We need a single-channel adjustable micropipette for molecular biology labs, 0.5 to 10 µL, set and read to 0.01 µL and within 1% at 10 µL once calibrated. People use it hundreds of times a day, one-handed and gloved, so it should weigh under 85 g, be under 230 mm long without its tip and no more than 27 mm wide. Measuring should take at most 3 N at the thumb, and clearing the last drop at most 12 N, with an obvious step between the two. The setting mustn't drift as the thumb works. Everything has to survive a clumsy 30 N push on any control or while fitting a tip.

It takes standard 10 µL tips, and we'll pack one with it. The tip's socket is 3.4 mm at the mouth and narrows 0.07 mm per mm; the nozzle is 3.1 mm at its end and widens at the same rate for 8 mm. Tips are 38 mm long and stand in 4.0 mm rack holes at 9 mm pitch. Rim heights differ between makes by up to 3.5 mm, and tips must come off without being touched. Labs wipe the outside with 70% ethanol and autoclave the pipette assembled, 121 °C for 20 minutes. They must be able to reach the wet end for cleaning without tools. A service lab has to correct the volume without changing the displayed number, and we want to see if anyone else has tried.

Plan on 20,000 a year. This is a premium instrument, so accuracy and feel come before cost. We're precision plastics moulders. Assembly is by hand at benches, with no welding or glue-curing line, and we can't hand-fit pieces to each other.

---

**What one division means**

The tip is a standard disposable, so the piston can't reach the liquid. It has to move air, and the air draws up the liquid. The finest step is 0.01 µL, and that sets the piston's size. With a 2 mm piston, 10 µL is only 3.2 mm of stroke and a division is 3.2 µm. With a piston of 1.012 mm, the area is 0.804 mm² and a division is 12.7 µm of travel, which a good thread can place. I take the thin piston and a stroke of 12.7 mm.

That sweeps 0.804 × 12.7 = 10.2 mm³, 2% more than the liquid. The excess is deliberate. About 140 mm³ of trapped air carries a 19 mm column of liquid, whose weight is 0.19% of an atmosphere, so the air stretches by 0.2 to 0.3 mm³. Calibration takes up the remainder.

The upper stop is the lower end of a hollow 1/4-40 screw, and the plunger rod's collar rises against it. One turn is 0.635 mm, or 0.5 µL, so the range takes 19 turns. A screw of twice the pitch would need half the turns, but 100 divisions a turn. On a counter wheel of 7.9 mm radius that puts the ticks 0.5 mm apart, where 50 stand 1 mm apart. The calibration clutch needs one spline to a division, and its splines would shrink from 0.55 to 0.28 mm pitch. I keep the fine thread.

**Reading nineteen turns**

A scale on the button would be simple, but the user would have to count turns, and one miscount is 0.5 µL. A counter shows the whole number. The screw's flats turn a sleeve, and the sleeve's splines turn a fine wheel with 50 ticks. Above it, a sprung click holds each division.

A 40-tooth gear on the fine wheel drives an 8-tooth cam, which turns once for every ten divisions and steps the tenths wheel. Two pinions carry on to units and tens. Between carries, long leaves ride on the driver's rim and lock the next wheel.

Placed beside the screw, this counter would make the handle too wide. I put the wheels round the screw, the carry axle 9.6 mm behind the main axis and the ejector rod 15.4 mm behind it. The section becomes an egg, and the grip stays 24 mm wide.

The fine wheel and the two digit wheels are precision mouldings in PEI. The tenths wheel, cam, pinions and click spring, which rub and flex most, are PEEK. A bowed stainless washer presses the wheels up against the counter's ceiling, so that gears and click stay in mesh without fitting by hand.

**Correcting the volume, not the number**

A switch behind an oval sticker pulls the sleeve down 2.2 mm, out of the fine wheel's splines. The button then moves the stop while the counter stands still. Pointed splines find each other on the way back. The sticker has to come off first, so a missing or lifted one shows tampering. The screw has 0.75 of a turn spare at each end of its range for this.

**Force at the thumb**

The return spring is 0.4 mm wire with a 5.1 mm mean diameter and 21 coils, about 0.08 N/mm. Compressed 15.1 mm at the top it gives 1.2 N, and at the first stop, 27.8 mm, it gives 2.2 N. The thin FKM lip seal adds at most about 0.4 N, an estimate that the spring still overcomes on the way up.

At the first stop the piston holder meets a washer that a second spring already presses against a shoulder. That spring is about 0.68 N/mm, compressed 8.7 mm, so 6 N is added at once. That is the step. After another 2.5 mm the total is 7.6 + 2.4 + 0.4 = 10.4 N, and the washer lands on the shaft's rim.

The thumb rests on a colour cap that spins on the middle of the button, so a twisting thumb doesn't turn the screw. The thread's lead angle of about 2° locks it against axial load.

**Getting rid of the tip**

A third stage on the plunger could eject, but a hard blow-out would then drop the tip into the sample. I use a separate paddle, rod, collar and tube with 5.5 mm of travel. The tube screws into the collar on a 1.25 mm pitch and clicks every 60°. From 480° lower to 660° higher its edge covers 1140/360 × 1.25 = 3.96 mm. At the highest setting it starts 4.3 mm above the rim and still pushes the tip 1.2 mm, enough to free a taper.

**Materials and shaping**

Steam at 121 °C rules out ABS and most clear plastics. Handle, cover and cap are glass-filled PP, the window PMP, and the buttons, collar and tube plain PP. The frame carries the nut, the sleeve's bearings and the shaft's thread, so it is glass-filled PPS. Its threads are tapped and its bearings reamed in one jig, which keeps them in line. The shaft is PVDF, moulded in a one-piece cavity so that no seam crosses the nozzle.

At 20,000 a year moulds pay for nearly every plastic piece. Long cores get half a degree of draft, and slides form the handle's openings. The rods and carry axle are headed from stainless wire, the screw is turned, and the piston is ground. Drive adapter and piston holder are moulded round their steel pieces, which needs no glue. The screw's retaining clip is a bought DIN 6799 size 4.

**Putting it together**

Click spring, bowed washer and wheels slide into the open frame from the front. The sleeve goes up through them and the switch hooks into it. Cam and pinions enter from behind, and one pressed axle holds them. Then come the screw with its clip, the plunger rod from below, and the ejector spring and rod.

The cover snaps on the handle and the window goes in from inside. The frame slides down behind it and the cap snaps in. Buttons are pressed on. The shaft, loaded with seal, springs and piston, screws into the frame and clamps the handle's floor between them. Collar and tube follow, then calibration by weighing, then the sticker.

**Checking against the request**

- Range and 0.01 µL steps: met; 50 clicks a turn at 0.5 µL a turn. Reading to 0.01 µL isn't shown, as the numerals aren't in the model yet.
- 1% at 10 µL: to be tested by weighing, because calibration takes out the air's stretch but not the scatter between strokes.
- Thumb force: 2.6 N at the first stop and 10.4 N at the end of blow-out, within 3 N and 12 N by calculation. The seal's share is to be measured.
- Hundreds of uses a day, one-handed in gloves: open. The springs' fatigue is to be worked out, the seal's wear and the gloved grip tried.
- Setting stays put: the spinning cap and locking thread provide for it; click torque to be tested.
- Mass 74 g (limit 85), length 208 mm without tip (230), width 24 mm (27): met.
- 30 N pushes: met by direct sums where the push is in line with the rods or the nozzle. The plunger rod carries 6 MPa, the ejector rod 23 MPa in its groove, and without guides they would buckle at about 330 and 150 N. The collar's arm carries about 13 MPa in bending where it joins the ring, under half of PP's yield, and the clamped ring of the handle's floor is pressed at under 1 MPa. Missed at the paddle's back edge: there 30 N bends the 2 mm paddle to about 34 MPa beside its boss, about where PP yields, so it must be thickened or ribbed. Such a push also bends its stem and the rod; that is to be tested, as are sideways pushes.
- Tip and rack: met; the nozzle seats 4.6 mm deep, the tip's 3.86 mm body enters the 4.0 mm hole and its 4.6 mm collar stands on it, and a 6.2 mm rim leaves 2.8 mm between neighbours.
- Rim heights: met, 3.96 mm of adjustment for 3.5 mm.
- Autoclave and ethanol: every material is chosen for them; repeated cycles to be tested, the sticker's adhesive included.
- Cleaning without tools: met in layout. The collar pulls off and the shaft unscrews by its fins; the pull, about 20 N, is to be measured.
- Correction without changing the number: met by the clutch. Tamper evidence: to be tested, because it depends on the sticker not going back on cleanly.
- Cost: not costed.

Some weak spots stay open. At settings ending in 9 the tenths numeral stands about a third rolled, because its carry takes a click and a half. The cam and the tenths wheel's leaves must be redrawn, with their axles' spacing if need be, to carry within one click, unless the buyer agrees to the rolled numeral, which is still to be asked. The ejector's height click relies on preloaded PP, which may relax in the autoclave, so its torque needs measuring on first samples. Several mould gates lie close to moving faces and must be trimmed clean. How the numerals are marked on the wheels is still to be settled.

design.py (build123d, millimetres) builds the pieces and their assembly, and ends with product, the parts list, where each made piece names the folder of its shop programs. Its other words: bodies: what moves as one, the first standing still; joins: how the copies of a body hold; joints: a tree, each at 0 in the pose drawn; stops: copies that meet at the end of a range; couples: gears, screws, belts and cables; followers: pushed along until they touch; springs: their two ends; order: each copy with the way it comes from, and how far; show: about six seconds of the product at work; stands: false if it is held, hung or bolted down; tube: a soft hose that may be pinched shut; pushed: stays until it is moved on; bends: pressed aside as the other moves; yearly: how many are made in a year; spec: the ratings, loads, sizes and flows of such a product. Part 1 of 2:

FILE: design.py
"""Adjustable air-displacement micropipette, 0.5 to 10 microlitres, set to 10.00, with a tip on."""
from functools import cache
from math import acos, cos, degrees, pi, radians, sin, sqrt, tan

from build123d import *


# Pieces are drawn upright: z along the pipette, y toward the finger hook. A size that ends in _Z is a height above the handle's foot.
DRAFT = 0.009  # slope of long cores, half a degree
PLAY = 0.15  # a side, between mouldings
RUN = 0.04  # a side, in the counter's bearings
UP, DOWN = (Align.CENTER, Align.CENTER, Align.MIN), (Align.CENTER, Align.CENTER, Align.MAX)

# Metering: a 1/4-40 screw gives 0.5 microlitre a turn; the piston sweeps 2% more, by which the liquid's weight stretches the air
PISTON_D, PISTON_L = 1.012, 57
NECK_R, NECK_AT = 0.35, PISTON_L - 3.5  # keys the piston in its holder
PISTON_PROFILE = [(NECK_R, 0), (PISTON_D / 2, 0.5), (PISTON_D / 2, NECK_AT), (NECK_R, NECK_AT + 0.3), (NECK_R, NECK_AT + 1.5), (PISTON_D / 2, NECK_AT + 1.8), (PISTON_D / 2, PISTON_L)]
SCREW_D, SCREW_PITCH = 6.35, 25.4 / 40
STROKE, BLOW_OUT = 20 * SCREW_PITCH, 2.5
SET_TURNS, SPARE_TURNS = 19, 0.75  # from 10 down to 0.5, and room at each end to calibrate out the pieces' tolerances

# Handle, grip cover and cap
HANDLE_L, FLOOR = 95, 1.6
HEEL_Y, HEEL_SLOPE = 10.2, 0.26  # the foot rises toward the back
HANDLE_R = 11.1
HANDLE_ROWS = [(0, 10.9, 19.5), (22, HANDLE_R, 20), (46, HANDLE_R + 0.05, 20.3), (70, 11.05, 20.4), (HANDLE_L, 10.85, 20.4)]  # height, radius, back
BORE_R, BORE_BACK, HANDLE_WALL = 8.6, 17.9, 1.05  # at the foot
COVER_ROWS = [  # back (y, z), front (y, z), half width, share of the depth that lies behind the widest line
    ((20.4, 3.5), (-10.9, 3.5), 11.3, 0.64), ((21.1, 18), (-10.9, 18), 11.7, 0.63), ((21.8, 34), (-10.8, 34), 11.9, 0.63),
    ((22, 50), (-10.8, 50), 12, 0.63), ((22.1, 64), (-10.8, 64), 12, 0.63), ((22.1, 75), (-10.8, 76), 12, 0.63),
    ((22.2, 83), (-10.8, 88), 12, 0.63), ((22.9, 88), (-10.6, 101), 11.9, 0.63), ((24.6, 91.3), (-1, 109), 11, 0.55),
    ((27.3, 93.2), (18, 105.5), 9.5, 0.4), ((30.6, 93.7), (30.2, 98.8), 8.6, 0.5), ((34, 92.9), (35.5, 96.8), 7.8, 0.5),
    ((36.8, 91), (39.1, 94.1), 6.9, 0.5), ((38.7, 89), (41.1, 91.3), 5.5, 0.5), ((39.9, 87.8), (41.8, 89.2), 3.6, 0.5), ((40.8, 87.4), (41.5, 87.9), 1.3, 0.5)]
SEAM = [(-4.8, 9), (-6.9, 58), (-5.4, 90.5)]  # the cover's edge along the handle (y, z)
COVER_FOOT = [(25, 6.6), (0, 4.3)]
COVER_RIM = [(-1, 94.9), (6, 96.2), (15, 97.4), (26, 97.9), (50, 98)]
LATCH_TOP_Z, LATCH_Y, LATCH_X = 7.3, 2.4, 9  # barbs at the cover's foot: top, half length and tip
CAP_H, CAP_ROOF, CAP_BACK, CAP_SPIGOT = 6.5, 1.6, 19.7, 2.5
LEG_W, CATCH_Z, CATCH_H, CATCH = 6, 79.5, 3, 0.5  # the cap's barbed legs
WINDOW_Z, WINDOW_L, WINDOW_W, WINDOW_CORNER = 42.6, 30.4, 10.5, 3
PANE, TAB_W, TAB_T, TAB_L = 2.3, 3.2, 0.8, 1.6
STICKER_Z, STICKER_L, STICKER_W, STICKER_T, STICKER_BED = 22, 8, 10, 0.1, HANDLE_R - 0.25
SLOT_Z = STICKER_Z + 0.3  # calibration slot

# Frame
SOCKET_DEPTH, SOCKET_R, TUBE_R = 5.4, 7.8, 6.3
SHAFT_THREAD, SHAFT_PITCH, SHAFT_TOP_Z = 13, 1, 6.2
SHAFT_FLANGE, GRIP_H, GRIP_FINS = 1.2, 5.6, 10
WASHER_R, WASHER_T, SKIRT_R, SKIRT_L, SKIRT_BORE, SKIRT_FLARE = 5.55, 1, 3.82, 6.8, 3, 0.6
FIRST_STOP_Z = SHAFT_TOP_Z + BLOW_OUT + WASHER_T
PLATE, COUNTER_Z, COUNTER_TOP_Z = 2, 31, 57.8
FLOOR_BEARING, FLOOR_BEARING_L, CEILING_BEARING = 9, 4, 8  # reamed in line for the clutch sleeve
NUT_Z, NUT_PLATE, NUT_L, NUT_R = 74, 2, 7, 5
POST_X, POST_Y, POST_D = 6, 8.3, 3.4
CRUSH = 0.03  # by which four ribs on the nut plate stand into the handle

# Counter
WHEEL_R, WHEEL_PITCH = 7.9, 5
CARRY_H, DRUM_H, GEAR_H = 0.9, 3, 0.9
DRUM_TOP = CARRY_H + DRUM_H
FINE_GEAR_H, FINE_DRUM_H, TICKS = 1, 8.2, 50
FINE_TEETH, WHEEL_TEETH, PINION_TEETH, SHIFT, BACKLASH = 40, 20, 8, 0.35, 0.08
LEAF_W, LEAF_H, NOTCH_H = 0.6, 0.8, 1.2
DRUM_CARRY = (WHEEL_R, PINION_TEETH, 13.5, 0.76)  # rim, leaves that it drives, degrees from gap to gap, half a gap's mouth
CAM_R, CAM_REST = 4.3, 26  # degrees past the middle of its carry at a whole tenth
CAM_CARRY = (CAM_R, WHEEL_TEETH, 25, 0.52)
TENTHS_H = DRUM_TOP + 2 * (LEAF_H + PLAY)
PINION_DROP = WHEEL_PITCH - DRUM_TOP - PLAY  # below the wheel that drives it
HUB_R, PINION_L, CAM_L = 1.25, WHEEL_PITCH - 0.4, 6
AXLE_D, AXLE_L, AXLE_Y, AXLE_HEAD = 1.2, 30.5, 9.6, 1
AXLE_HOLE, AXLE_KNURL, KNURL_L = AXLE_D + 0.06, AXLE_D + 0.14, 1.3
AXLE_PROFILE = [(0, 0), (AXLE_D / 2 - 0.2, 0), (AXLE_D / 2, 0.3), (AXLE_D / 2, AXLE_L - KNURL_L - 0.1), (AXLE_KNURL / 2, AXLE_L - KNURL_L), (AXLE_KNURL / 2, AXLE_L),
                (AXLE_HEAD, AXLE_L), (AXLE_HEAD, AXLE_L + 0.3), (AXLE_HEAD - 0.2, AXLE_L + 0.5), (0, AXLE_L + 0.5)]
CLICK_R, CREST_R, NOSE_R, CLICK_H, CLICK_T, CLICK_PRELOAD = 6.3, 0.2, 0.4, 1.2, 0.9, 0.3  # the crests' centres lie on CLICK_R
TAIL_W, TAIL_Y = 4.4, 12.8  # of the click spring
FINE_Z = COUNTER_TOP_Z - CLICK_H - FINE_DRUM_H - FINE_GEAR_H
TENTHS_Z = FINE_Z - TENTHS_H
BOW_D, BOW_HOLE, BOW_T, BOW_FREE, BOW_Z = 13, 9.6, 0.1, 1.05, COUNTER_Z - DRAFT * POST_Y  # the washer that keeps the wheels together
BOW_H = TENTHS_Z - 2 * WHEEL_PITCH - BOW_Z
BOW_R, BOW_FREE_R = (((BOW_D / 2) ** 2 + (h - BOW_T) ** 2) / (2 * (h - BOW_T)) for h in (BOW_H, BOW_FREE))

# Calibration clutch
SLEEVE_R, SLEEVE_Z, SLEEVE_TOP_Z = FLOOR_BEARING / 2 - RUN, 26.5, COUNTER_TOP_Z + PLATE
SPLINE_R, SPLINE_DEPTH, SPLINE_Z, SPLINE_POINT = 4.38, 0.38, 55.6, 0.5  # one spline to a tick
NOSE_Z, WHEEL_BORE = SPLINE_Z - 0.2, SLEEVE_R + 0.065
DRIVE_Z, DRIVE_TOP_Z, FLATS_PLAY = 52, 57.5, 0.05
FORK_Z, FORK_T, FORK_W, GROOVE_R, SWITCH_TRAVEL = 27.6, 1.2, 6.4, 3.85, 2.2
PEG_Z, PEG_D, SWITCH_T, SWITCH_W, SWITCH_BACK = 13.2, 2, 1.5, 7.2, TUBE_R + 0.1

# Screw, plunger and piston
SCREW_Z, SHANK_D, FLATS, SCREW_BORE, FLAT_L = 49, 5.4, 4.4, 2.8, 21.7
ADAPTER_Z, ADAPTER_L = NUT_Z + NUT_L + (SET_TURNS + SPARE_TURNS) * SCREW_PITCH, 6
KEY_D, KEY_W = 4.3, 1.6  # groove that keys the adapter on the screw
LUGS, LUG_W, LUG_R = 4, 1.9, 5.8
SCREW_CLIP = (4, 9, 0.7)  # DIN 6799: groove, outside, thickness
SCREW_CLIP_Z = NUT_Z - SPARE_TURNS * SCREW_PITCH - SCREW_CLIP[2]
SCREW_L, SCREW_THREAD = ADAPTER_Z + ADAPTER_L - SCREW_Z, (NUT_Z - 0.2 - SCREW_Z, ADAPTER_Z - SCREW_Z)
KEY_AT = SCREW_L - (ADAPTER_L + KEY_W) / 2
SCREW_GROOVE = (SCREW_CLIP_Z - SCREW_Z - 0.05, SCREW_CLIP_Z - SCREW_Z + SCREW_CLIP[2] + 0.05)
BUTTON_Z, BUTTON_L, BUTTON_R, RIBS, RIB_L = 93.5, 29.8, 7.08, 30, 6.3
BRIM_R, BRIM_Z, CROWN_Z = 6.5, 0.35, 1.6
BUTTON_DECK, BEAD_DEPTH = 21.8, 4.5
ROD_D, ROD_Z, ROD_TOP_Z = 2.5, 17, 121.5
STOP_T = 1  # the collar on each rod
PLUNGER_ROD = (ROD_D, ROD_TOP_Z - ROD_Z, 4.2, SCREW_Z - ROD_Z)  # diameter, length, collar and the height of its stop face
HOLDER_Z, HOLDER_R, HOLDER_STEM, PISTON_GRIP = FIRST_STOP_Z + STROKE, 4, 13.4, 5
PISTON_Z = HOLDER_Z - HOLDER_STEM + PISTON_GRIP - PISTON_L
SEAL_Z, SEAL_H, SEAL_R, LIP_R, LIP_Z = -40, 2.6, 1.8, 0.43, 0.3
RETAINER_R, RETURN_SEAT_Z, BLOW_SEAT_Z, SPRING_GUIDE = 2.85, -9, -1.3, 2.2
EJECTOR_STOP_Z = 87.8  # under the cap's well
SPRINGS = {  # wire, outside, active coils, free length, fitted length
    "return": (0.4, 5.5, 21, 46.5, HOLDER_Z - RETURN_SEAT_Z),
    "blow-out": (0.7, 9.2, 5, 18.7, FIRST_STOP_Z - WASHER_T - BLOW_SEAT_Z),
    "ejector": (0.4, 3.4, 26, 34.5, EJECTOR_STOP_Z - STOP_T - COUNTER_TOP_Z - PLATE)}

# Nozzle and tip: standard tip cone 10 and tip 10
NOZZLE_Z, NOZZLE_D, NOZZLE_L, TAPER = -82.6, 3.1, 8, 0.07
SHAFT_BORE = [(4.85, SHAFT_TOP_Z), (4.75, BLOW_SEAT_Z), (3.45, BLOW_SEAT_Z), (3.05, BLOW_SEAT_Z - 1.2), (2.93, -14), (2.05, -20), (SEAL_R, SEAL_Z + SEAL_H + 1), (SEAL_R, SEAL_Z), (1, SEAL_Z), (0.6, NOZZLE_Z)]
TIP_L, TIP_RIM, TIP_MOUTH, TIP_SEAT = 38, 6.2, 3.4, 4.6  # a hand's 15 N seats it so deep
TIP_COLLAR, TIP_COLLAR_H = 4.6, 6  # its shoulder stands on a rack's standard tip hole 10
TIP_BORE = [(TIP_MOUTH / 2, TIP_L), ((TIP_MOUTH - TAPER * NOZZLE_L) / 2, TIP_L - NOZZLE_L), (1.35, 28.4), (0.78, 27.2), (0.17, 0)]
TIP_Z = NOZZLE_Z + TIP_SEAT - TIP_L

# Ejector
EJECTOR_Y, EJECTOR_Z, EJECTOR_D, EJECTOR_TRAVEL, EJECTOR_L, STEM_R = 15.4, 3.6, 2, 5.5, 99.8, 1.85
EJECTOR_ROD = (EJECTOR_D, EJECTOR_L, 4.5, EJECTOR_STOP_Z - EJECTOR_Z)
STEM_RIB_SPAN, STEM_RIB_T = 6.4, 1.4  # two ribs on the button's stem keep the paddle from turning
SNAP_AT, SNAP_W, SNAP_D = 9, 1.3, 1.3  # the rod's groove: above its foot, wide and across
PRONG_X, PRONG_W, PRONG_L, RIDGE, RIDGE_ANGLE = 3.3, 3, SNAP_AT + 1.6, 0.3, 55
PADDLE_Z, PADDLE_T, PADDLE_TILT = 102.9, 2, 6
PAD_T, PAD_INSET, PAD_PEG_R, PAD_BARB_R = 1.2, 0.8, 0.7, 1.05
PAD_SEATS = [(0, y, y * tan(radians(PADDLE_TILT)) + 0.55) for y in (5.8, 11)]  # of the pad's barbs
PADDLE_W, PADDLE_L, PADDLE_Y = 14.6, 22.6, 4  # an oval, and its middle behind the rod
PADDLE_RELIEF = 10.9  # radius about the plunger
COLLAR_Z, COLLAR_R, COLLAR_TOP_Z = -20, 10.15, -0.2
ARM_W, ARM_Y, ARM_H = 15, 4, 9
TUBE_Z, TUBE_TOP_Z, HEAD_D, FLUTES = -76, -8.3, 14, 16
TUBE_BORE = [(5.35, TUBE_TOP_Z), (5.2, -23.6), (3.15, -26.2), (2, TUBE_Z)]
TUBE_PITCH, TUBE_RAISE, SLOTS = 1.25, 660, 6  # it clicks through 4 mm, from 480 degrees lower to 660 higher
RIB_Z, RIB_TOP_Z, RIB_R, RIB_ANGLE, RIB_CENTRE = -21.5, -16.7, 0.5, 210, HEAD_D / 2 + 0.2
RIB_PRELOAD, RIB_LIFT, CLICK_SLOT_R = 0.07, 0.11, 2  # a rib's press in its slot, its rise on to a land, and the slot's radius
CLICK_BEAD_L, RIB_NOSE = 1.7, 0.3  # the slotted bead in the collar's mouth, and the ribs' lead-in
THREAD_Z, THREAD_TOP_Z = RIB_TOP_Z + TUBE_PITCH * TUBE_RAISE / 360, -5.9  # in the collar


def section(*points):
    """A face to revolve about z, from (radius, height) points."""
    return Face(Wire.make_polygon([(r, 0, z) for r, z in points]))


def polar(r, angle):
    return r * cos(radians(angle)), r * sin(radians(angle))


def egg(half_width, back, front=None):
    """The handle's cross-section: round in front, drawn out toward the back."""
    ends = [(0, -(front or half_width)), (half_width, 0), (0, back), (-half_width, 0)]
    return Face(Wire([Edge.make_bezier(a, (a[0] + b[0], a[1] + b[1]), b, weights=[1, sqrt(0.5), 1]) for a, b in zip(ends, ends[1:] + ends[:1])]))


def bore_r(z):
    return BORE_R + DRAFT * z


def handle_core(out, z0, z1):
    """The handle's drafted bore between two heights, grown by out."""
    return Solid.make_loft([Pos(0, 0, z) * egg(bore_r(z) + out, BORE_BACK + DRAFT * z + out).outer_wire() for z in (z0, z1)], ruled=True)


def star(count, inner, outer):
    """Fine serrations, with a gap on the x axis."""
    return Face(Wire.make_polygon([polar(outer if k % 2 else inner, 180 * k / count) for k in range(2 * count)]))


def splines(grown, at_point):
    """The clutch's serration, grown by so much, and the flare or taper that points its teeth; at_point is its scale at their ends."""
    outline = star(TICKS, SPLINE_R - SPLINE_DEPTH + grown, SPLINE_R + grown)
    way = 1 if at_point < 1 else -1
    points = Solid.make_loft([outline.outer_wire(), Pos(0, 0, way * SPLINE_POINT) * outline.outer_wire().scale(at_point, about=(0, 0, 0))], ruled=True)
    return Solid.extrude(outline, (0, 0, -way * SWITCH_TRAVEL)) + points


def gear(teeth, mate):
    """Involute teeth of 20 degrees between the counter's two axes, shifted toward the wheel; a wheel has a gap on the x axis, a pinion a tooth."""
    module, shift = 2 * AXLE_Y / (teeth + mate), SHIFT if teeth < mate else -SHIFT
    pitch = module * teeth / 2
    root, base, tip = pitch + module * (shift - 1.15), pitch * cos(radians(20)), pitch + module * (shift + 0.9)
    thickness = module * (pi / 2 + 2 * shift * tan(radians(20))) - BACKLASH / 2
    involute = lambda r: tan(acos(base / r)) - acos(base / r)
    half = lambda r: degrees(thickness / (2 * pitch) + involute(pitch) - involute(max(r, base)))
    left, right = ([polar(r, side * half(r)) for r in (root - 0.2, base, (base + tip) / 2, tip)] for side in (1, -1))
    tooth = Face(Wire([Edge.make_line(*right[:2]), Edge.make_three_point_arc(*right[1:]), Edge.make_three_point_arc(right[3], (tip, 0), left[3]),
                       Edge.make_three_point_arc(*left[1:]), Edge.make_line(*left[:2]), Edge.make_line(left[0], right[0])]))
    with BuildSketch() as outline:
        Circle(root)
        with PolarLocations(0, teeth, 0 if teeth < mate else 180 / teeth):
            add(tooth)
    return outline.face()


def leaf_tip(rim, count):
    """How far leaves reach if the two beside the middle one ride on a rim."""
    along, across = polar(AXLE_Y, 360 / count)
    return along - sqrt((rim + LEAF_W / 2 + RUN) ** 2 - across ** 2) + LEAF_W / 2


def leaves(rim, count, short, long):
    """The driven half of a carry. Every other leaf is long: two of them ride on the driver's rim and lock it."""
    with BuildPart() as driven:
        for number, start, height in ((count, 90, short), (count // 2, 90 + 360 / count, long)):
            with BuildSketch():
                Circle(AXLE_Y - rim - 0.12)
                with PolarLocations(leaf_tip(rim, count) - 1, number, start):
                    SlotOverall(2, LEAF_W)
            extrude(amount=height)
    return driven.part


def carry(rim, count, pitch, mouth, teeth_h, rim_h):
    """The driving half of a carry, on the x axis: two teeth under a rim, and between them a notch for the long leaf."""
    floor, width = AXLE_Y - leaf_tip(rim, count) - PLAY, LEAF_W / 2 + 0.1
    side = [(floor, width), (rim - 0.4, width), (rim + 0.1, mouth)]
    gap = Face(Wire.make_polygon([(x, -y) for x, y in side] + side[::-1]))
    with BuildPart() as driver:
        with BuildSketch():
            Circle(rim - 0.02)
            Polygon((0, 0), polar(2 * rim, -pitch), polar(2 * rim, pitch), align=None, mode=Mode.INTERSECT)
            with PolarLocations(0, 2, -pitch, 4 * pitch):
                add(gap, mode=Mode.SUBTRACT)
            Circle(floor + 0.05)
        extrude(amount=teeth_h)
        with Locations((0, 0, teeth_h)):
            Cone(rim, rim - DRAFT * rim_h, rim_h, align=UP)
        extrude(gap, teeth_h + NOTCH_H, dir=(0, 0, 1), mode=Mode.SUBTRACT)
    return driver.part


def flatted(d, across):
    with BuildSketch() as shape:
        Circle(d / 2)
        Rectangle(across, 2 * d, mode=Mode.INTERSECT)
    return shape.face()


@cache
def cover_outline(gap):
    """The grip cover as seen from the side, run through the whole width."""
    with BuildPart() as outline:
        with BuildSketch(Plane.YZ):
            with BuildLine():
                seam = ThreePointArc(*[(y - gap, z) for y, z in SEAM])
                rim = Spline(*[(y, z + gap) for y, z in COVER_RIM])
                Spline(seam @ 1, rim @ 0, tangents=(seam % 1, rim % 0))
                foot = Polyline(rim @ 1, *[(y, z - gap) for y, z in COVER_FOOT])
                Spline(foot @ 1, seam @ 0, tangents=(foot % 1, seam % 0))
            make_face()
        extrude(amount=20, both=True)
    return outline.part


def window_outline(inset):
    with BuildSketch() as outline:
        RectangleRounded(WINDOW_W - 2 * inset, WINDOW_L - 2 * inset, WINDOW_CORNER - inset)
    return Plane.XZ * outline.face()


def tab_y(z):
    """Inner face of the window's tab at that height."""
    return TAB_T - bore_r(z)


def arm_outline():
    """Plan of the coupling arm that rises from the collar into the handle."""
    with BuildSketch() as outline:
        add(egg(BORE_R - 0.35, BORE_BACK - 0.35))
        with Locations((0, ARM_Y)):
            Rectangle(ARM_W, 20, align=(Align.CENTER, Align.MIN), mode=Mode.INTERSECT)
        Circle(SOCKET_R + 0.35, mode=Mode.SUBTRACT)
    return outline.face()


def under_heel(lift):
    """What lies below the rising back of the foot."""
    return Solid.extrude(Face(Wire.make_polygon([(-15, HEEL_Y, lift), (-15, HEEL_Y + 15, lift + 15 * HEEL_SLOPE), (-15, HEEL_Y + 15, -5), (-15, HEEL_Y, -5)])), (30, 0, 0))


def sticker_patch(margin, thickness):
    """An oval on the floor of the sticker's recess."""
    with BuildPart() as patch:
        with BuildSketch(Plane.XZ):
            Ellipse(STICKER_W / 2 + margin, STICKER_L / 2 + margin)
        extrude(amount=15)
        Cylinder(STICKER_BED + thickness, STICKER_W, mode=Mode.INTERSECT)
        Cylinder(STICKER_BED, STICKER_W, mode=Mode.SUBTRACT)
    return patch.part


@cache
def make_handle():
    with BuildPart() as handle:
        loft([Pos(0, 0, z) * egg(r, back) for z, r, back in HANDLE_ROWS])
        add(under_heel(0), mode=Mode.SUBTRACT)
        fillet(handle.edges().filter_by(lambda e: e.geom_type != GeomType.LINE and e.center().Z < 3), 0.6)
        with BuildPart(mode=Mode.PRIVATE) as bed:
            add(handle_core(HANDLE_WALL, -1, HANDLE_L + 1))
            Box(30, 2 * (LATCH_Y + PLAY), 2 * (LATCH_TOP_Z + PLAY), mode=Mode.SUBTRACT)
        add(cover_outline(PLAY) - bed.part, mode=Mode.SUBTRACT)  # recess for the cover, with windows for its barbs
        add(handle_core(0, -1, HANDLE_L + 1), mode=Mode.SUBTRACT)
        with BuildSketch():  # floor, clamped between frame and shaft, and open behind for the coupling arm
            Circle(BORE_R + 1)
            with Locations((0, ARM_Y - 0.3)):
                Rectangle(30, 10, align=(Align.CENTER, Align.MIN), mode=Mode.SUBTRACT)
            Circle(SOCKET_R + 0.1)
            Circle(SHAFT_THREAD / 2 + 0.1, mode=Mode.SUBTRACT)
        extrude(amount=FLOOR)
        extrude(Pos(0, 0, WINDOW_Z) * window_outline(0), 15, dir=(0, -1, 0), mode=Mode.SUBTRACT)
        add(Pos(0, 0, STICKER_Z) * sticker_patch(0.25, 1), mode=Mode.SUBTRACT)
        with BuildSketch(Plane.XZ):  # calibration slot
            with Locations((0, SLOT_Z)):
                SlotCenterToCenter(SWITCH_TRAVEL, 3, rotation=90)
        extrude(amount=15, mode=Mode.SUBTRACT)
        with Locations((0, 0, CATCH_Z - CATCH_H - 0.2)):  # windows for the cap's barbs
            Box(30, LEG_W + 0.4, CATCH_H + 0.25, align=UP, mode=Mode.SUBTRACT)
    return handle.part


def cover_core():
    """The room in the grip cover for the handle and its cap."""
    with BuildPart() as room:
        add(handle_core(HANDLE_WALL + 0.04, -20, HANDLE_L))
        extrude(Pos(0, 0, HANDLE_L - PLAY) * egg(HANDLE_ROWS[-1][1] + PLAY, CAP_BACK + 2 * PLAY), 25)
        with BuildSketch(Plane.XY.offset(LATCH_TOP_Z)):  # barbs
            Polygon((LATCH_X, 0), (LATCH_X + 0.6, -LATCH_Y), (LATCH_X + 2, -LATCH_Y), (LATCH_X + 2, LATCH_Y), (LATCH_X, LATCH_Y), align=None)
            mirror(about=Plane.YZ)
        extrude(amount=30, dir=(0, 0, -1), mode=Mode.SUBTRACT)
    return room.part


@cache
def make_grip_cover():
    """A C-shaped shell whose back bends over into the finger hook."""
    sections = []
    for back, front, half_width, share in COVER_ROWS:
        back, front = Vector(0, *back), Vector(0, *front)
        depth = back - front
        plane = Plane(back - depth * share, x_dir=(1, 0, 0), z_dir=Vector(1, 0, 0).cross(depth))
        sections.append(plane * egg(half_width, depth.length * share, depth.length * (1 - share)))
    with BuildPart() as cover:
        loft(sections)
        add(cover_outline(0), mode=Mode.INTERSECT)
        add(cover_core(), mode=Mode.SUBTRACT)
    return cover.part


def make_handle_cap():
    rim, hole, leg = HANDLE_ROWS[-1][1], BUTTON_R + 0.2, NUT_Z + NUT_PLATE + 0.1 - HANDLE_L
    spigot, catch = bore_r(HANDLE_L) - PLAY, CATCH_Z - HANDLE_L
    well, guide, stop = STEM_R + PLAY, EJECTOR_D / 2 + PLAY, EJECTOR_STOP_Z - HANDLE_L
    with BuildPart() as cap:
        with BuildSketch(Plane.XZ):
            with BuildLine():
                Polyline((hole + 0.8, CAP_H), (hole, CAP_H), (hole + 0.1, -CAP_SPIGOT), (spigot, -CAP_SPIGOT), (spigot, 0), (rim, 0))
                ThreePointArc((rim, 0), (rim - 0.9, 3.8), (hole + 0.8, CAP_H))
            make_face()
        revolve(axis=Axis.Z)
        with BuildSketch():  # roof over the ejector's passage
            add(egg(rim - 0.45, CAP_BACK))
            Circle(spigot, mode=Mode.SUBTRACT)
            with Locations((0, EJECTOR_Y)):
                Circle(well, mode=Mode.SUBTRACT)
        extrude(amount=CAP_ROOF)
        with Locations((0, EJECTOR_Y)):  # well for the ejector button's stem; its floor stops the rod's collar
            add(Solid.revolve(section((guide, stop), (well + 0.85, stop), (well + 0.95, 0), (well, 0), (well - 0.07, stop + 1.2), (guide, stop + 1.2)), 360, Axis.Z))
        with BuildSketch():  # two channels in the well guide the stem's ribs
            with Locations((0, EJECTOR_Y)):
                SlotOverall(STEM_RIB_SPAN + 2, STEM_RIB_T + 2)
                Circle(well + 0.4, mode=Mode.SUBTRACT)
        extrude(amount=-stop, dir=(0, 0, -1), taper=0.6)
        with BuildSketch(Plane.XY.offset(CAP_ROOF)):
            with Locations((0, EJECTOR_Y)):
                SlotOverall(STEM_RIB_SPAN + 2 * PLAY, STEM_RIB_T + 2 * PLAY)
        extrude(amount=CAP_ROOF - stop - 1.2, dir=(0, 0, -1), taper=0.6, mode=Mode.SUBTRACT)
        with BuildPart():  # two legs snap into the handle, and keep the frame in while the shaft is off
            revolve(section((hole + 0.1, -CAP_SPIGOT), (hole + 0.3, leg), (spigot - 0.3, leg), (spigot - 0.3, catch - CATCH_H), (bore_r(CATCH_Z) + CATCH, catch - 0.6),
                            (bore_r(CATCH_Z) + CATCH, catch), (spigot - 0.3, catch), (spigot - 0.15, -CAP_SPIGOT)), Axis.Z)
            extrude(Face(Wire.make_polygon([(0, y * (LEG_W / 2 + DRAFT * (z - catch)), z) for y, z in ((1, 0), (-1, 0), (-1, leg), (1, leg))])), 12, both=True, mode=Mode.INTERSECT)
    return cap.part


def make_window():
    """Goes in from inside: a tab at each end lies between the handle's wall and a plate of the frame."""
    end = WINDOW_L / 2
    with BuildPart() as window:
        with BuildSketch(Plane.YZ):  # tabs
            for z, low, high in ((COUNTER_Z, -end - TAB_L, COUNTER_Z - WINDOW_Z + 0.5), (COUNTER_TOP_Z, end - 1.2, end + TAB_L)):
                Polygon((-HANDLE_R, low), (tab_y(z), low), (tab_y(z), high - 0.4), (tab_y(z) - 0.2, high), (-HANDLE_R, high), align=None)
        extrude(amount=TAB_W / 2, both=True)
        add(Pos(0, 0, -WINDOW_Z) * handle_core(-0.01, 0, HANDLE_L), mode=Mode.INTERSECT)
        with BuildPart():
            extrude(window_outline(0.05), 15, dir=(0, -1, 0))
            Cylinder(HANDLE_R, WINDOW_L, mode=Mode.INTERSECT)
            Cylinder(HANDLE_R - PANE, WINDOW_L, mode=Mode.SUBTRACT)
        with BuildSketch(Plane.XZ.offset(HANDLE_R - 0.2)):  # index
            Polygon((0, end - 2.6), (0.9, end - 0.5), (-0.9, end - 0.5), align=None)
        extrude(amount=1, mode=Mode.SUBTRACT)
    return window.part


def make_seal_sticker():
    return sticker_patch(0, STICKER_T)


def frame_plate(outline, z0, z1, under_y=POST_Y):
    """A cross plate of the frame, drafted both ways from the line of the posts (its underside: from under_y)."""
    under = [(-30, y, z0 + DRAFT * abs(y - under_y)) for y in (-12, under_y, 24)]
    over = [(-30, y, z1 - DRAFT * abs(y - POST_Y)) for y in (24, POST_Y, -12)]
    return Solid.extrude(Pos(0, 0, z0 - 1) * outline, (0, 0, z1 - z0 + 2)) & Solid.extrude(Face(Wire.make_polygon(under + over)), (60, 0, 0))


def frame_bore():
    """Thread for the shaft, chamber that centres the first-stop washer, and lower bearing of the clutch sleeve."""
    bearing, chamber, step, land = FLOOR_BEARING / 2, (SHAFT_THREAD - SHAFT_PITCH) / 2, FLOOR + SOCKET_DEPTH, COUNTER_Z - FLOOR_BEARING_L
    return Solid.revolve(section((0, FLOOR), (SHAFT_THREAD / 2, FLOOR), (SHAFT_THREAD / 2, step), (chamber, step), (chamber, step + 1.5), (WASHER_R + 0.08, FIRST_STOP_Z),
                                 (bearing + 0.3, FIRST_STOP_Z), (bearing + 0.1, land - 0.3), (bearing, land), (bearing, COUNTER_Z), (0, COUNTER_Z)), 360, Axis.Z)


def make_frame():
    inside = lambda z, gap: egg(bore_r(z) - gap, BORE_BACK + DRAFT * z - gap)
    with BuildSketch() as nut_plate:
        add(inside(NUT_Z, PLAY))
        with Locations(*[edge @ 0.5 for edge in inside(NUT_Z, 1 - CRUSH).edges()]):  # crush ribs
            Circle(1)
        with Locations((0, POST_Y)):  # way for the pinion axle and the ejector
            Rectangle(6.4, 20, align=(Align.CENTER, Align.MIN), mode=Mode.SUBTRACT)
    with BuildPart() as frame:
        revolve(section((0, FLOOR), (SOCKET_R, FLOOR), (SOCKET_R, FIRST_STOP_Z - 1.3), (TUBE_R, FIRST_STOP_Z + 1), (TUBE_R, COUNTER_Z - 1), (0, COUNTER_Z - 1)), Axis.Z)
        for z, under_y, face in ((COUNTER_Z - PLATE, 0, COUNTER_Z), (COUNTER_TOP_Z, POST_Y, COUNTER_TOP_Z)):  # floor and ceiling of the counter, keyed in the handle
            add(frame_plate(inside(z, PLAY), z, z + PLATE, under_y))
            with Locations((0, tab_y(face) + 0.05 - 1, z + PLATE / 2)):  # seat of the window's tab
                Box(TAB_W + 4 * PLAY, 2, PLATE, mode=Mode.SUBTRACT)
        add(frame_plate(nut_plate.face(), NUT_Z, NUT_Z + NUT_PLATE + 1) & Solid.make_box(40, 40, 10, Plane((-20, -20, NUT_Z + NUT_PLATE - 10))))
        with Locations((POST_X, POST_Y, COUNTER_Z - 1), (-POST_X, POST_Y, COUNTER_Z - 1)):
            Cylinder(POST_D / 2, NUT_Z - COUNTER_Z + 2, align=UP)
        with BuildSketch(Plane.XZ.offset(-POST_Y)):  # two cheeks key the click spring's tail
            with Locations((TAIL_W / 2 + 1.52, COUNTER_TOP_Z), (-TAIL_W / 2 - 1.52, COUNTER_TOP_Z)):
                Rectangle(3, 2 * CLICK_T)
        extrude(amount=TAIL_Y - POST_Y, dir=(0, 1, 0), taper=0.5)
        with Locations((0, 0, NUT_Z + 1)):  # nut
            Cone(NUT_R, NUT_R - 0.1, NUT_L - 1, align=UP)
        add(frame_bore(), mode=Mode.SUBTRACT)
        for y, d, z, length in ((0, SCREW_D, NUT_Z - 1, NUT_L + 1), (0, CEILING_BEARING, COUNTER_TOP_Z, PLATE), (AXLE_Y, AXLE_HOLE, COUNTER_Z - PLATE, 35), (EJECTOR_Y, EJECTOR_D + 2 * PLAY, COUNTER_Z - PLATE, 35)):
            with Locations((0, y, z)):
                Cylinder(d / 2, length, align=UP, mode=Mode.SUBTRACT)
        with Locations((0, -5, FORK_Z - SWITCH_TRAVEL)):  # the switch's window, whose edges stop it
            Box(FORK_W + 2 * PLAY, 6, FORK_T + SWITCH_TRAVEL, align=UP, mode=Mode.SUBTRACT)
        with BuildSketch(Plane.XZ.offset(TUBE_R - 0.5)):  # the switch's detent peg
            with Locations((0, PEG_Z)):
                Circle(PEG_D / 2)
        extrude(amount=SWITCH_T + 0.6)
    return frame.part


def digit_drum():
    """Its carry lies in the middle of the step from 0 to 9."""
    return Rot(0, 0, 90 + 360 / WHEEL_TEETH) * carry(*DRUM_CARRY, CARRY_H, DRUM_H)


def make_digit_wheel():
    with BuildPart() as wheel:
        add(digit_drum())
        extrude(Pos(0, 0, DRUM_TOP) * gear(WHEEL_TEETH, PINION_TEETH), GEAR_H, dir=(0, 0, 1))
        Cylinder(SLEEVE_R + 1.1, WHEEL_PITCH, align=UP)  # thrust boss
        Cone(WHEEL_BORE + 0.05, WHEEL_BORE, WHEEL_PITCH, align=UP, mode=Mode.SUBTRACT)
    return wheel.part


def make_tenths_wheel():
    """A digit wheel that the carry cam steps and locks by its leaves."""
    with BuildPart() as wheel:
        add(digit_drum())
        add(Pos(0, 0, DRUM_TOP) * leaves(CAM_R, WHEEL_TEETH, LEAF_H, TENTHS_H - DRUM_TOP))
        Cone(WHEEL_BORE + 0.05, WHEEL_BORE, TENTHS_H, align=UP, mode=Mode.SUBTRACT)
    return wheel.part


def make_fine_wheel():
    """Reads 0, 5, 0, 5; each tick is 0.01 microlitre, and ten of them turn the carry cam once."""
    top, bore, splined = FINE_GEAR_H + FINE_DRUM_H, SLEEVE_R + RUN, SPLINE_Z - FINE_Z
    with BuildPart() as wheel:
        extrude(gear(FINE_TEETH, PINION_TEETH), FINE_GEAR_H, dir=(0, 0, 1))
        with Locations((0, 0, FINE_GEAR_H)):
            Cone(WHEEL_R, WHEEL_R - DRAFT * FINE_DRUM_H, FINE_DRUM_H, align=UP)
        with BuildSketch(Plane.XY.offset(top)):  # click ring with round crests
            Circle(CLICK_R - 0.1)
            with PolarLocations(CLICK_R - CREST_R, TICKS, 180 / TICKS):
                SlotCenterToCenter(2 * CREST_R, 2 * CREST_R)
        extrude(amount=CLICK_H)
        Cone(bore, SPLINE_R + 0.03, top + CLICK_H, align=UP, mode=Mode.SUBTRACT)
        with BuildPart():  # clutch
            with Locations((0, 0, splined)):
                Cylinder(bore + 0.1, top + CLICK_H - splined, align=UP)
            add(Pos(0, 0, splined + SPLINE_POINT) * splines(0.06, 1.1), mode=Mode.SUBTRACT)
        for count, length in ((TICKS, 2.5), (10, 4.2)):
            with Locations((0, 0, top - length)), PolarLocations(WHEEL_R, count, -90):
                Box(0.55, 0.3, length, align=UP, mode=Mode.SUBTRACT)
    return wheel.part


def make_carry_cam():
    """Geared up five times from the fine wheel, so that a tenth is carried in a click and a half."""
    with BuildPart() as cam:
        add(Rot(0, 0, -90 - CAM_REST) * carry(*CAM_CARRY, LEAF_H, LEAF_H))
        extrude(Pos(0, 0, 2 * LEAF_H) * gear(PINION_TEETH, FINE_TEETH), FINE_GEAR_H, dir=(0, 0, 1))
        Cone(HUB_R + 0.03, HUB_R - 0.03, CAM_L, align=UP)
        Cylinder(AXLE_D / 2 + RUN, CAM_L, align=UP, mode=Mode.SUBTRACT)
    return cam.part


def make_carry_pinion():
    """Its gear always lies between two wheels, which hold it endwise; its leaves finish a carry before the wheel above comes to rest."""
    geared = PINION_DROP - PLAY
    with BuildPart() as pinion:
        extrude(gear(PINION_TEETH, WHEEL_TEETH), geared, dir=(0, 0, 1))
        add(Pos(0, 0, geared) * leaves(WHEEL_R, PINION_TEETH, CARRY_H, CARRY_H + NOTCH_H - PLAY))
        Cone(HUB_R + 0.03, HUB_R - 0.03, PINION_L, align=UP)
        Cylinder(AXLE_D / 2 + RUN, PINION_L, align=UP, mode=Mode.SUBTRACT)
    return pinion.part


def make_click_spring():
    """Two arms reach round the click ring; their round noses are drawn free, into the teeth."""
    inner, outer = 7.1, 8.3
    along, across = polar(CLICK_R, 180 / TICKS)
    nose = along + sqrt((CREST_R + NOSE_R) ** 2 - across ** 2) - CLICK_PRELOAD
    with BuildPart() as spring:
        with BuildSketch() as plan:
            Circle(outer)
            with Locations((0, -NOSE_R)):
                Rectangle(20, 10, align=(Align.CENTER, Align.MIN), mode=Mode.INTERSECT)
            Rectangle(TAIL_W, TAIL_Y, align=(Align.CENTER, Align.MIN))
            Circle(inner, mode=Mode.SUBTRACT)
            fillet(plan.vertices().filter_by(lambda v: v.Y > 1), 0.3)
            with PolarLocations(nose + 0.5, 2):
                SlotCenterToCenter(1, 2 * NOSE_R)
            with Locations((0, AXLE_Y)):
                Circle(AXLE_HOLE / 2, mode=Mode.SUBTRACT)
        extrude(amount=CLICK_T)
    return spring.part


def make_bowed_washer():
    """Drawn as fitted. It holds the wheels against the counter's ceiling, so that pinions and click spring stay in mesh."""
    with BuildPart() as washer:
        with BuildSketch(Plane.XZ):
            with Locations((0, BOW_H - BOW_T - BOW_R)):
                Circle(BOW_R + BOW_T)
                Circle(BOW_R, mode=Mode.SUBTRACT)
        extrude(amount=BOW_D, both=True)
        Cylinder(BOW_D / 2, 4 * BOW_H, mode=Mode.INTERSECT)
        Cylinder(BOW_HOLE / 2, 4 * BOW_H, mode=Mode.SUBTRACT)
    return washer.part


def make_clutch_sleeve():
    """The wheels turn on it; its stepped nose picks them up, and runs in the frame's ceiling."""
    groove, journal, hole = FORK_Z - 0.1, CEILING_BEARING / 2 - RUN, SHANK_D / 2 + 0.1
    outline = [(3.06, SLEEVE_Z), (SLEEVE_R, SLEEVE_Z), (SLEEVE_R, groove), (GROOVE_R, groove), (GROOVE_R, groove + FORK_T + 0.2), (SLEEVE_R, groove + FORK_T + 0.2), (SLEEVE_R, FINE_Z),
               (SPLINE_R + 0.005, NOSE_Z), (journal, NOSE_Z), (journal, SLEEVE_TOP_Z - 0.5), (journal - 0.3, SLEEVE_TOP_Z), (hole + 0.1, SLEEVE_TOP_Z), (hole + 0.05, DRIVE_TOP_Z),
               (0, DRIVE_TOP_Z), (0, DRIVE_Z), (hole + 0.02, DRIVE_Z)]
    with BuildPart() as sleeve:
        add(Pos(0, 0, SPLINE_Z + SWITCH_TRAVEL - 0.1 - SPLINE_POINT - SLEEVE_Z) * splines(0, 0.9))
        Cylinder(journal - 0.4, SLEEVE_TOP_Z, align=UP, mode=Mode.SUBTRACT)
        revolve(section(*[(r, z - SLEEVE_Z) for r, z in outline]), Axis.Z)
        extrude(flatted(2 * hole, FLATS + FLATS_PLAY), SLEEVE_TOP_Z, mode=Mode.SUBTRACT)
    return sleeve.part


def make_calibration_switch():
    """A slider with a fork for the sleeve and two sprung legs that click over the frame's peg."""
    back, slot, leg, bump = SWITCH_BACK, PEG_D / 2 + 0.1, 1.6, PEG_Z + SWITCH_TRAVEL / 2 - FORK_Z
    with BuildPart() as switch:
        with BuildSketch(Plane.XZ.offset(back)):
            with Locations((0, FORK_T)):
                Rectangle(SWITCH_W, FORK_T - bump - 7, align=(Align.CENTER, Align.MAX))
            with Locations((slot + leg / 2, bump - 1.5), (-slot - leg / 2, bump - 1.5)):
                Rectangle(leg, -bump, align=(Align.CENTER, Align.MIN))
            with Locations((slot + 0.05, bump), (-slot - 0.05, bump)):
                Circle(0.5)
            with Locations((0, SLOT_Z + SWITCH_TRAVEL / 2 - FORK_Z)):  # a pin goes in here to push it
                Circle(0.9, mode=Mode.SUBTRACT)
        extrude(amount=SWITCH_T)
        with BuildSketch():
            with Locations((0, -back)):
                Rectangle(FORK_W, back - 2.6, align=(Align.CENTER, Align.MIN))
            Circle(GROOVE_R + 0.1, mode=Mode.SUBTRACT)
        extrude(amount=FORK_T)
    return switch.part


def make_volume_screw():
    r, major, (start, end), (low, high) = SHANK_D / 2, SCREW_D / 2, SCREW_THREAD, SCREW_GROOVE
    with BuildPart() as screw:
        revolve(section((SCREW_BORE / 2, 0), (r - 0.2, 0), (r, 0.2), (r, low), (SCREW_CLIP[0] / 2, low), (SCREW_CLIP[0] / 2, high), (r, high), (r, start), (major, start + major - r),
                        (major, end - major + r), (r, end), (r, KEY_AT), (KEY_D / 2, KEY_AT), (KEY_D / 2, KEY_AT + KEY_W), (r, KEY_AT + KEY_W),
                        (r, SCREW_L), (SCREW_BORE / 2, SCREW_L)), Axis.Z)
        for z, length in ((0, FLAT_L), (end, ADAPTER_L)):  # flats for the clutch sleeve and for the adapter
            with Locations((0, 0, z)), PolarLocations(FLATS / 2 + 1, 2):
                Box(2, SCREW_D, length, align=UP, mode=Mode.SUBTRACT)
    return screw.part


def make_drive_adapter():
    """Moulded round the screw's flats and groove, which take the hand's torque and the end stop's thrust."""
    with BuildPart() as adapter:
        with BuildSketch():
            Circle(4.7)
            with PolarLocations(LUG_R - 1, LUGS):
                RectangleRounded(2, LUG_W, 0.3)
        extrude(amount=ADAPTER_L, taper=0.5)
        add(Pos(0, 0, SCREW_Z - ADAPTER_Z) * make_volume_screw(), mode=Mode.SUBTRACT)
        Cylinder(SCREW_BORE / 2 + 0.2, ADAPTER_L, align=UP, mode=Mode.SUBTRACT)
    return adapter.part


def rod_profile(d, length, collar, stop):
    r, point = d / 2, 0.25
    return [(0, 0), (r - point, 0), (r, point), (r, stop - STOP_T), (collar / 2 - 0.2, stop - STOP_T), (collar / 2, stop - STOP_T + 0.2), (collar / 2, stop - 0.2), (collar / 2 - 0.2, stop),
            (r, stop), (r, length - point), (r - point, length), (0, length)]


def make_rod(sizes):  # the knurl that is rolled on its top end is drawn plain
    with BuildPart() as rod:
        revolve(section(*rod_profile(*sizes)), Axis.Z)
    return rod.part


def make_plunger_rod():
    return make_rod(PLUNGER_ROD)


def make_ejector_rod():
    with BuildPart() as rod:
        add(make_rod(EJECTOR_ROD))
        add(Pos(0, 0, SNAP_AT) * make_ring(2 * EJECTOR_D, SNAP_D, SNAP_W), mode=Mode.SUBTRACT)  # groove for the collar's prongs
    return rod.part


def make_plunger_button():
    top_r, floor, bead, rod_end, seat = BUTTON_R - DRAFT * BUTTON_L, BUTTON_DECK + 1.3, BUTTON_L - BEAD_DEPTH, ROD_TOP_Z - BUTTON_Z, ROD_D / 2 - 0.04
    with BuildPart() as button:
        revolve(section((5.15, 0), (BUTTON_R, 0), (top_r, BUTTON_L - 0.3), (top_r - 0.3, BUTTON_L), (5.6, BUTTON_L), (5.55, bead + 1.2), (5.3, bead + 0.5), (5.3, bead + 0.2), (5.55, bead), (5.53, floor),
                        (2.6, floor), (2.5, BUTTON_L - 0.15), (0, BUTTON_L - 0.15), (0, rod_end), (seat, rod_end), (seat, BUTTON_DECK), (4.95, BUTTON_DECK)), Axis.Z)
        with BuildSketch():  # grooves for the adapter's lugs
            with PolarLocations(LUG_R - 0.7, LUGS):
                Rectangle(2, LUG_W + 0.45)
        extrude(amount=BUTTON_DECK, taper=0.5, mode=Mode.SUBTRACT)
        with Locations((0, 0, BUTTON_L - RIB_L)), PolarLocations(top_r + 0.15, RIBS):  # finger ribs
            Cone(0.42, 0.48, RIB_L, align=UP, mode=Mode.SUBTRACT)
    return button.part


def make_colour_cap():
    """Bears on the button's middle, and spins there so that the thumb doesn't change the setting."""
    with BuildPart() as cap:
        with BuildSketch(Plane.XZ):
            with BuildLine():
                Polyline((0, CROWN_Z), (0, -0.1), (1.5, -0.1), (2, BRIM_Z), (4, BRIM_Z), (4.1, -1), (5.4, -1), (5.4, BRIM_Z), (BRIM_R, BRIM_Z), (BRIM_R, 1))
                TangentArc((0, CROWN_Z), (BRIM_R, 1), tangent=(1, 0))
            make_face()
        revolve(axis=Axis.Z)
        with BuildPart():  # two fingers snap under the button's bead
            revolve(section((4.2, -1), (4.26, -6.1), (5.1, -6.1), (5.5, -5), (5.5, -BEAD_DEPTH - 0.1), (5.1, -BEAD_DEPTH + 0.2), (5.15, -1)), Axis.Z)
            extrude(Face(Wire.make_polygon([(0, 2.1, 0), (0, -2.1, 0), (0, -2, -7), (0, 2, -7)])), 6, both=True, mode=Mode.INTERSECT)
    return cap.part


def make_piston_holder():
    """Moulded round the piston's neck; its stem guides the return spring down into the first-stop washer."""
    socket, floor = ROD_D / 2 + PLAY, ROD_Z - HOLDER_Z
    with BuildPart() as holder:
        revolve(section((0, floor), (socket, floor), (socket + 0.06, 0.7), (socket + 0.5, 1.2), (HOLDER_R, 1.2), (HOLDER_R, 0), (SPRING_GUIDE + 0.06, 0),
                        (SPRING_GUIDE - 0.06, 1.5 - HOLDER_STEM), (1.6, -HOLDER_STEM), (0, -HOLDER_STEM)), Axis.Z)
        add(Pos(0, 0, PISTON_Z - HOLDER_Z) * make_piston(), mode=Mode.SUBTRACT)
    return holder.part


def make_piston():
    with BuildPart() as piston:
        revolve(section((0, 0), *PISTON_PROFILE, (0, PISTON_L)), Axis.Z)
    return piston.part


def make_ring(outside, hole, height):
    with BuildPart() as ring:
        Cylinder(outside / 2, height, align=UP)
        Cylinder(hole / 2, height, align=UP, mode=Mode.SUBTRACT)
    return ring.part


def make_first_stop_washer():
    """Its skirt keeps the two springs apart, and guides the return spring in a smooth bore with flared ends."""
    with BuildPart() as washer:
        revolve(section((SKIRT_BORE + 0.3, WASHER_T), (WASHER_R, WASHER_T), (WASHER_R, 0), (SKIRT_R, 0), (SKIRT_R - 0.07, -SKIRT_L),
                        (SKIRT_BORE + 0.15, -SKIRT_L), (SKIRT_BORE - 0.07, SKIRT_FLARE - SKIRT_L), (SKIRT_BORE, 0)), Axis.Z)
    return washer.part


def make_spring(name):
    wire, outside, _, _, fitted = SPRINGS[name]
    return make_ring(outside, outside - 2 * wire, fitted)

def make_lip_seal():
    """Drawn free. The long, thin lip is greased with silicone and grips with 0.4 N, however tight the ring sits in the shaft."""
    with BuildPart() as seal:
        revolve(section((LIP_R, LIP_Z), (LIP_R + 0.25, LIP_Z), (1.1, 1.6), (1.25, 0), (SEAL_R + 0.15, 0), (SEAL_R + 0.15, SEAL_H), (0.95, SEAL_H), (0.88, 1.9), (LIP_R, LIP_Z + 0.2)), Axis.Z)
    return seal.part


def make_seal_retainer():
    """Carries the return spring's force down to the seal, and guides the thin piston."""
    seat = RETURN_SEAT_Z - SEAL_Z - SEAL_H
    with BuildPart() as retainer:
        revolve(section((0.62, 0), (1.65, 0), (1.9, seat - 1.2), (RETAINER_R, seat - 1.2), (RETAINER_R, seat), (SPRING_GUIDE, seat), (SPRING_GUIDE - 0.15, seat + 1.5), (1.3, seat + 1.5), (0.9, seat)), Axis.Z)
    return retainer.part


def make_shaft():
    """Screwed into the frame, its flange clamps the handle's floor, which takes the push of fitting a tip."""
    end, thread = NOZZLE_D / 2, SHAFT_THREAD / 2
    outside = [(end - 0.1, NOZZLE_Z), (end, NOZZLE_Z + 0.1), (end + TAPER * NOZZLE_L / 2, NOZZLE_Z + NOZZLE_L), (2.95, -24), (4.4, -19), (4.55, -GRIP_H + 1), (6, BLOW_SEAT_Z - 1.2), (6.2, -SHAFT_FLANGE),
               (SOCKET_R, -SHAFT_FLANGE), (SOCKET_R, 0), (thread, 0), (thread, SHAFT_TOP_Z - 0.5), (thread - 0.5, SHAFT_TOP_Z)]
    with BuildPart() as shaft:
        with BuildSketch(Plane.XY.offset(-SHAFT_FLANGE - NOZZLE_Z)):  # finger grip
            with PolarLocations(SOCKET_R - 2.05, GRIP_FINS, 180 / GRIP_FINS):
                SlotOverall(4, 1.4)
        extrude(amount=GRIP_H - SHAFT_FLANGE, dir=(0, 0, -1), taper=0.7)
        foot = -GRIP_H - NOZZLE_Z  # the fins' ends lead the ejector collar back on
        revolve(section((SOCKET_R - 1, foot), (SOCKET_R + 0.2, foot), (SOCKET_R + 0.2, foot + 1.2)), Axis.Z, mode=Mode.SUBTRACT)
        Cylinder(4.4, -NOZZLE_Z, align=UP, mode=Mode.SUBTRACT)
        revolve(section(*[(r, z - NOZZLE_Z) for r, z in outside + SHAFT_BORE]), Axis.Z)
    return shaft.part


def prong_gap():
    """The room between the coupling's two prongs: a lead-in, a ridge for the rod's groove, and a seat for its foot."""
    rod = EJECTOR_D / 2
    flank = lambda x: (x, SNAP_AT + 0.02 + (rod - x) / tan(radians(RIDGE_ANGLE)))
    side = [(rod - 0.2, 0), (rod + 0.1, 0.3), flank(rod + 0.1), flank(rod - RIDGE), (rod - RIDGE, SNAP_AT + 0.55), (rod + 0.3, PRONG_L)]
    outline = [(x, EJECTOR_Y - PRONG_W, EJECTOR_Z + z) for x, z in side + [(-x, z) for x, z in reversed(side)]]
    return Solid.extrude(Face(Wire.make_polygon(outline)), (0, 30, 0))


def make_ejector_collar():
    """The rod pushes on the coupling arm between two prongs, which let go of its groove at a pull of about 20 N."""
    bore, thread, crest = SOCKET_R + 0.2, HEAD_D / 2, RIB_CENTRE + RIB_R
    land, bead = crest - RIB_PRELOAD - RIB_LIFT, COLLAR_Z + CLICK_BEAD_L
    # The mouth is the click's spring, drawn free. It is relieved behind its bead, so that it presses the tube's ribs alike at every height
    mouth = [(crest - RIB_NOSE, THREAD_Z), (crest, THREAD_Z - RIB_NOSE), (crest + 0.03, bead + 0.8), (land - 0.01, bead), (land + 0.01, COLLAR_Z)]
    with BuildPart(mode=Mode.PRIVATE) as arm:
        extrude(Pos(0, 0, COLLAR_TOP_Z) * arm_outline(), ARM_H, dir=(0, 0, 1), taper=0.6)
        revolve(section((COLLAR_R, EJECTOR_Z), (20, EJECTOR_Z), (20, ARM_H), (COLLAR_R - 0.1, ARM_H)), Axis.Z, mode=Mode.SUBTRACT)
        add(under_heel(COLLAR_TOP_Z), mode=Mode.SUBTRACT)
        with BuildPart():  # blend into the barrel
            revolve(section((COLLAR_R - 0.5, -1.2), (COLLAR_R - 0.05, -1.2), (COLLAR_R + 0.2, -0.6), (COLLAR_R + 0.8, -0.1), (COLLAR_R + 0.8, 1), (COLLAR_R - 0.5, 1)), Axis.Z)
            Box(ARM_W - 2, 20, 4, align=(Align.CENTER, Align.MIN, Align.CENTER), mode=Mode.INTERSECT)
        with BuildSketch(Plane.XY.offset(EJECTOR_Z)):
            with Locations((0, EJECTOR_Y - 0.5)):
                RectangleRounded(2 * PRONG_X, PRONG_W, 1)
        extrude(amount=PRONG_L, taper=0.6)
        add(prong_gap(), mode=Mode.SUBTRACT)
    with BuildPart() as collar:
        with BuildSketch(Plane.XZ):
            with BuildLine():
                Polyline((COLLAR_R, COLLAR_TOP_Z), (bore + 0.1, COLLAR_TOP_Z), (bore, THREAD_TOP_Z), (thread, THREAD_TOP_Z), (thread, THREAD_Z), *mouth, (8.45, COLLAR_Z))
                Spline((8.45, COLLAR_Z), (9.55, -14.5), (10, -8), (COLLAR_R, COLLAR_TOP_Z), tangents=((0.3, 1), (0.012, 1)))
            make_face()
        revolve(axis=Axis.Z)
        with Locations((0, 0, COLLAR_Z)), PolarLocations(crest - RIB_PRELOAD - CLICK_SLOT_R, SLOTS, RIB_ANGLE):  # click slots
            Cone(CLICK_SLOT_R + 0.01, CLICK_SLOT_R - 0.02, CLICK_BEAD_L + 1, align=UP, mode=Mode.SUBTRACT)
        add(arm.part)
    return collar.part


def make_ejector_tube():
    head = HEAD_D / 2
    outside = [(2.6, TUBE_Z), (2.75, TUBE_Z + 0.2), (3.95, -28), (4.4, -27.2), (6.5, -25.2), (head - 0.05, -23.8), (head, RIB_TOP_Z), (head, TUBE_TOP_Z - 0.6), (head - 0.6, TUBE_TOP_Z)]
    with BuildPart() as tube:
        with BuildSketch(Plane.XY.offset(RIB_Z - TUBE_Z)):  # click ribs, which spring the collar's mouth oval
            with PolarLocations(RIB_CENTRE - RIB_R, 2, RIB_ANGLE):
                SlotCenterToCenter(2 * RIB_R, 2 * RIB_R)
        extrude(amount=RIB_TOP_Z - RIB_Z)
        chamfer(tube.edges().group_by(Axis.Z)[-1], RIB_NOSE)
        revolve(section(*[(r, z - TUBE_Z) for r, z in outside + TUBE_BORE]), Axis.Z)
        with Locations((0, 0, -24.9 - TUBE_Z)), PolarLocations(head + 0.05, FLUTES):
            Cylinder(0.9, 6, rotation=(0, 27, 0), mode=Mode.SUBTRACT)
    return tube.part


def paddle_outline(inset, height):
    with BuildSketch() as outline:
        with Locations((0, PADDLE_Y)):
            Ellipse(PADDLE_W / 2 - inset, PADDLE_L / 2 - inset)
        with Locations((0, -EJECTOR_Y)):  # clear of the handle cap
            Circle(PADDLE_RELIEF + inset, mode=Mode.SUBTRACT)
        fillet(outline.vertices().filter_by(lambda v: v.Y < -4), 1)
    return Pos(0, 0, height) * Rot(PADDLE_TILT, 0, 0) * outline.face()


def make_ejector_button():
    """The stem is pressed on to the rod's end and slides in the handle cap, keyed by two ribs; the shoulder over it ends the stroke."""
    foot, rod_end = HANDLE_L - PADDLE_Z, EJECTOR_Z + EJECTOR_L - PADDLE_Z
    shoulder, hole = foot + CAP_ROOF + EJECTOR_TRAVEL, EJECTOR_D / 2 - 0.04
    with BuildPart() as button:
        extrude(paddle_outline(0, 0), PADDLE_T, dir=(0, 0, 1))
        fillet(button.faces().sort_by(Axis.Z)[0].edges(), 0.4)
        revolve(section((0, foot), (STEM_R - 0.07, foot), (STEM_R, shoulder), (2.8, shoulder), (4.2, 0.6), (0, 0.6)), Axis.Z)
        with BuildSketch():  # ribs
            SlotOverall(STEM_RIB_SPAN, STEM_RIB_T)
        extrude(amount=-foot, dir=(0, 0, -1), taper=0.6)
        with Locations((0, 0, foot)):
            Cylinder(hole, rod_end - foot, align=UP, mode=Mode.SUBTRACT)
        with Locations(*PAD_SEATS):
            Cylinder(PAD_PEG_R, PADDLE_T, align=UP, mode=Mode.SUBTRACT)
            Cylinder(PAD_BARB_R + 0.1, 1, align=DOWN, mode=Mode.SUBTRACT)
    return button.part


def make_ejector_pad():
    """Two barbed pegs are pulled through the paddle."""
    with BuildPart() as pad:
        extrude(paddle_outline(PAD_INSET, PADDLE_T), PAD_T, dir=(0, 0, 1))
        fillet(pad.faces().sort_by(Axis.Z)[-1].edges(), 0.7)
        with Locations(*PAD_SEATS):
            Cylinder(PAD_PEG_R, PADDLE_T, align=UP)
            Cone(0.5, PAD_BARB_R, 0.8, align=DOWN)
    return pad.part
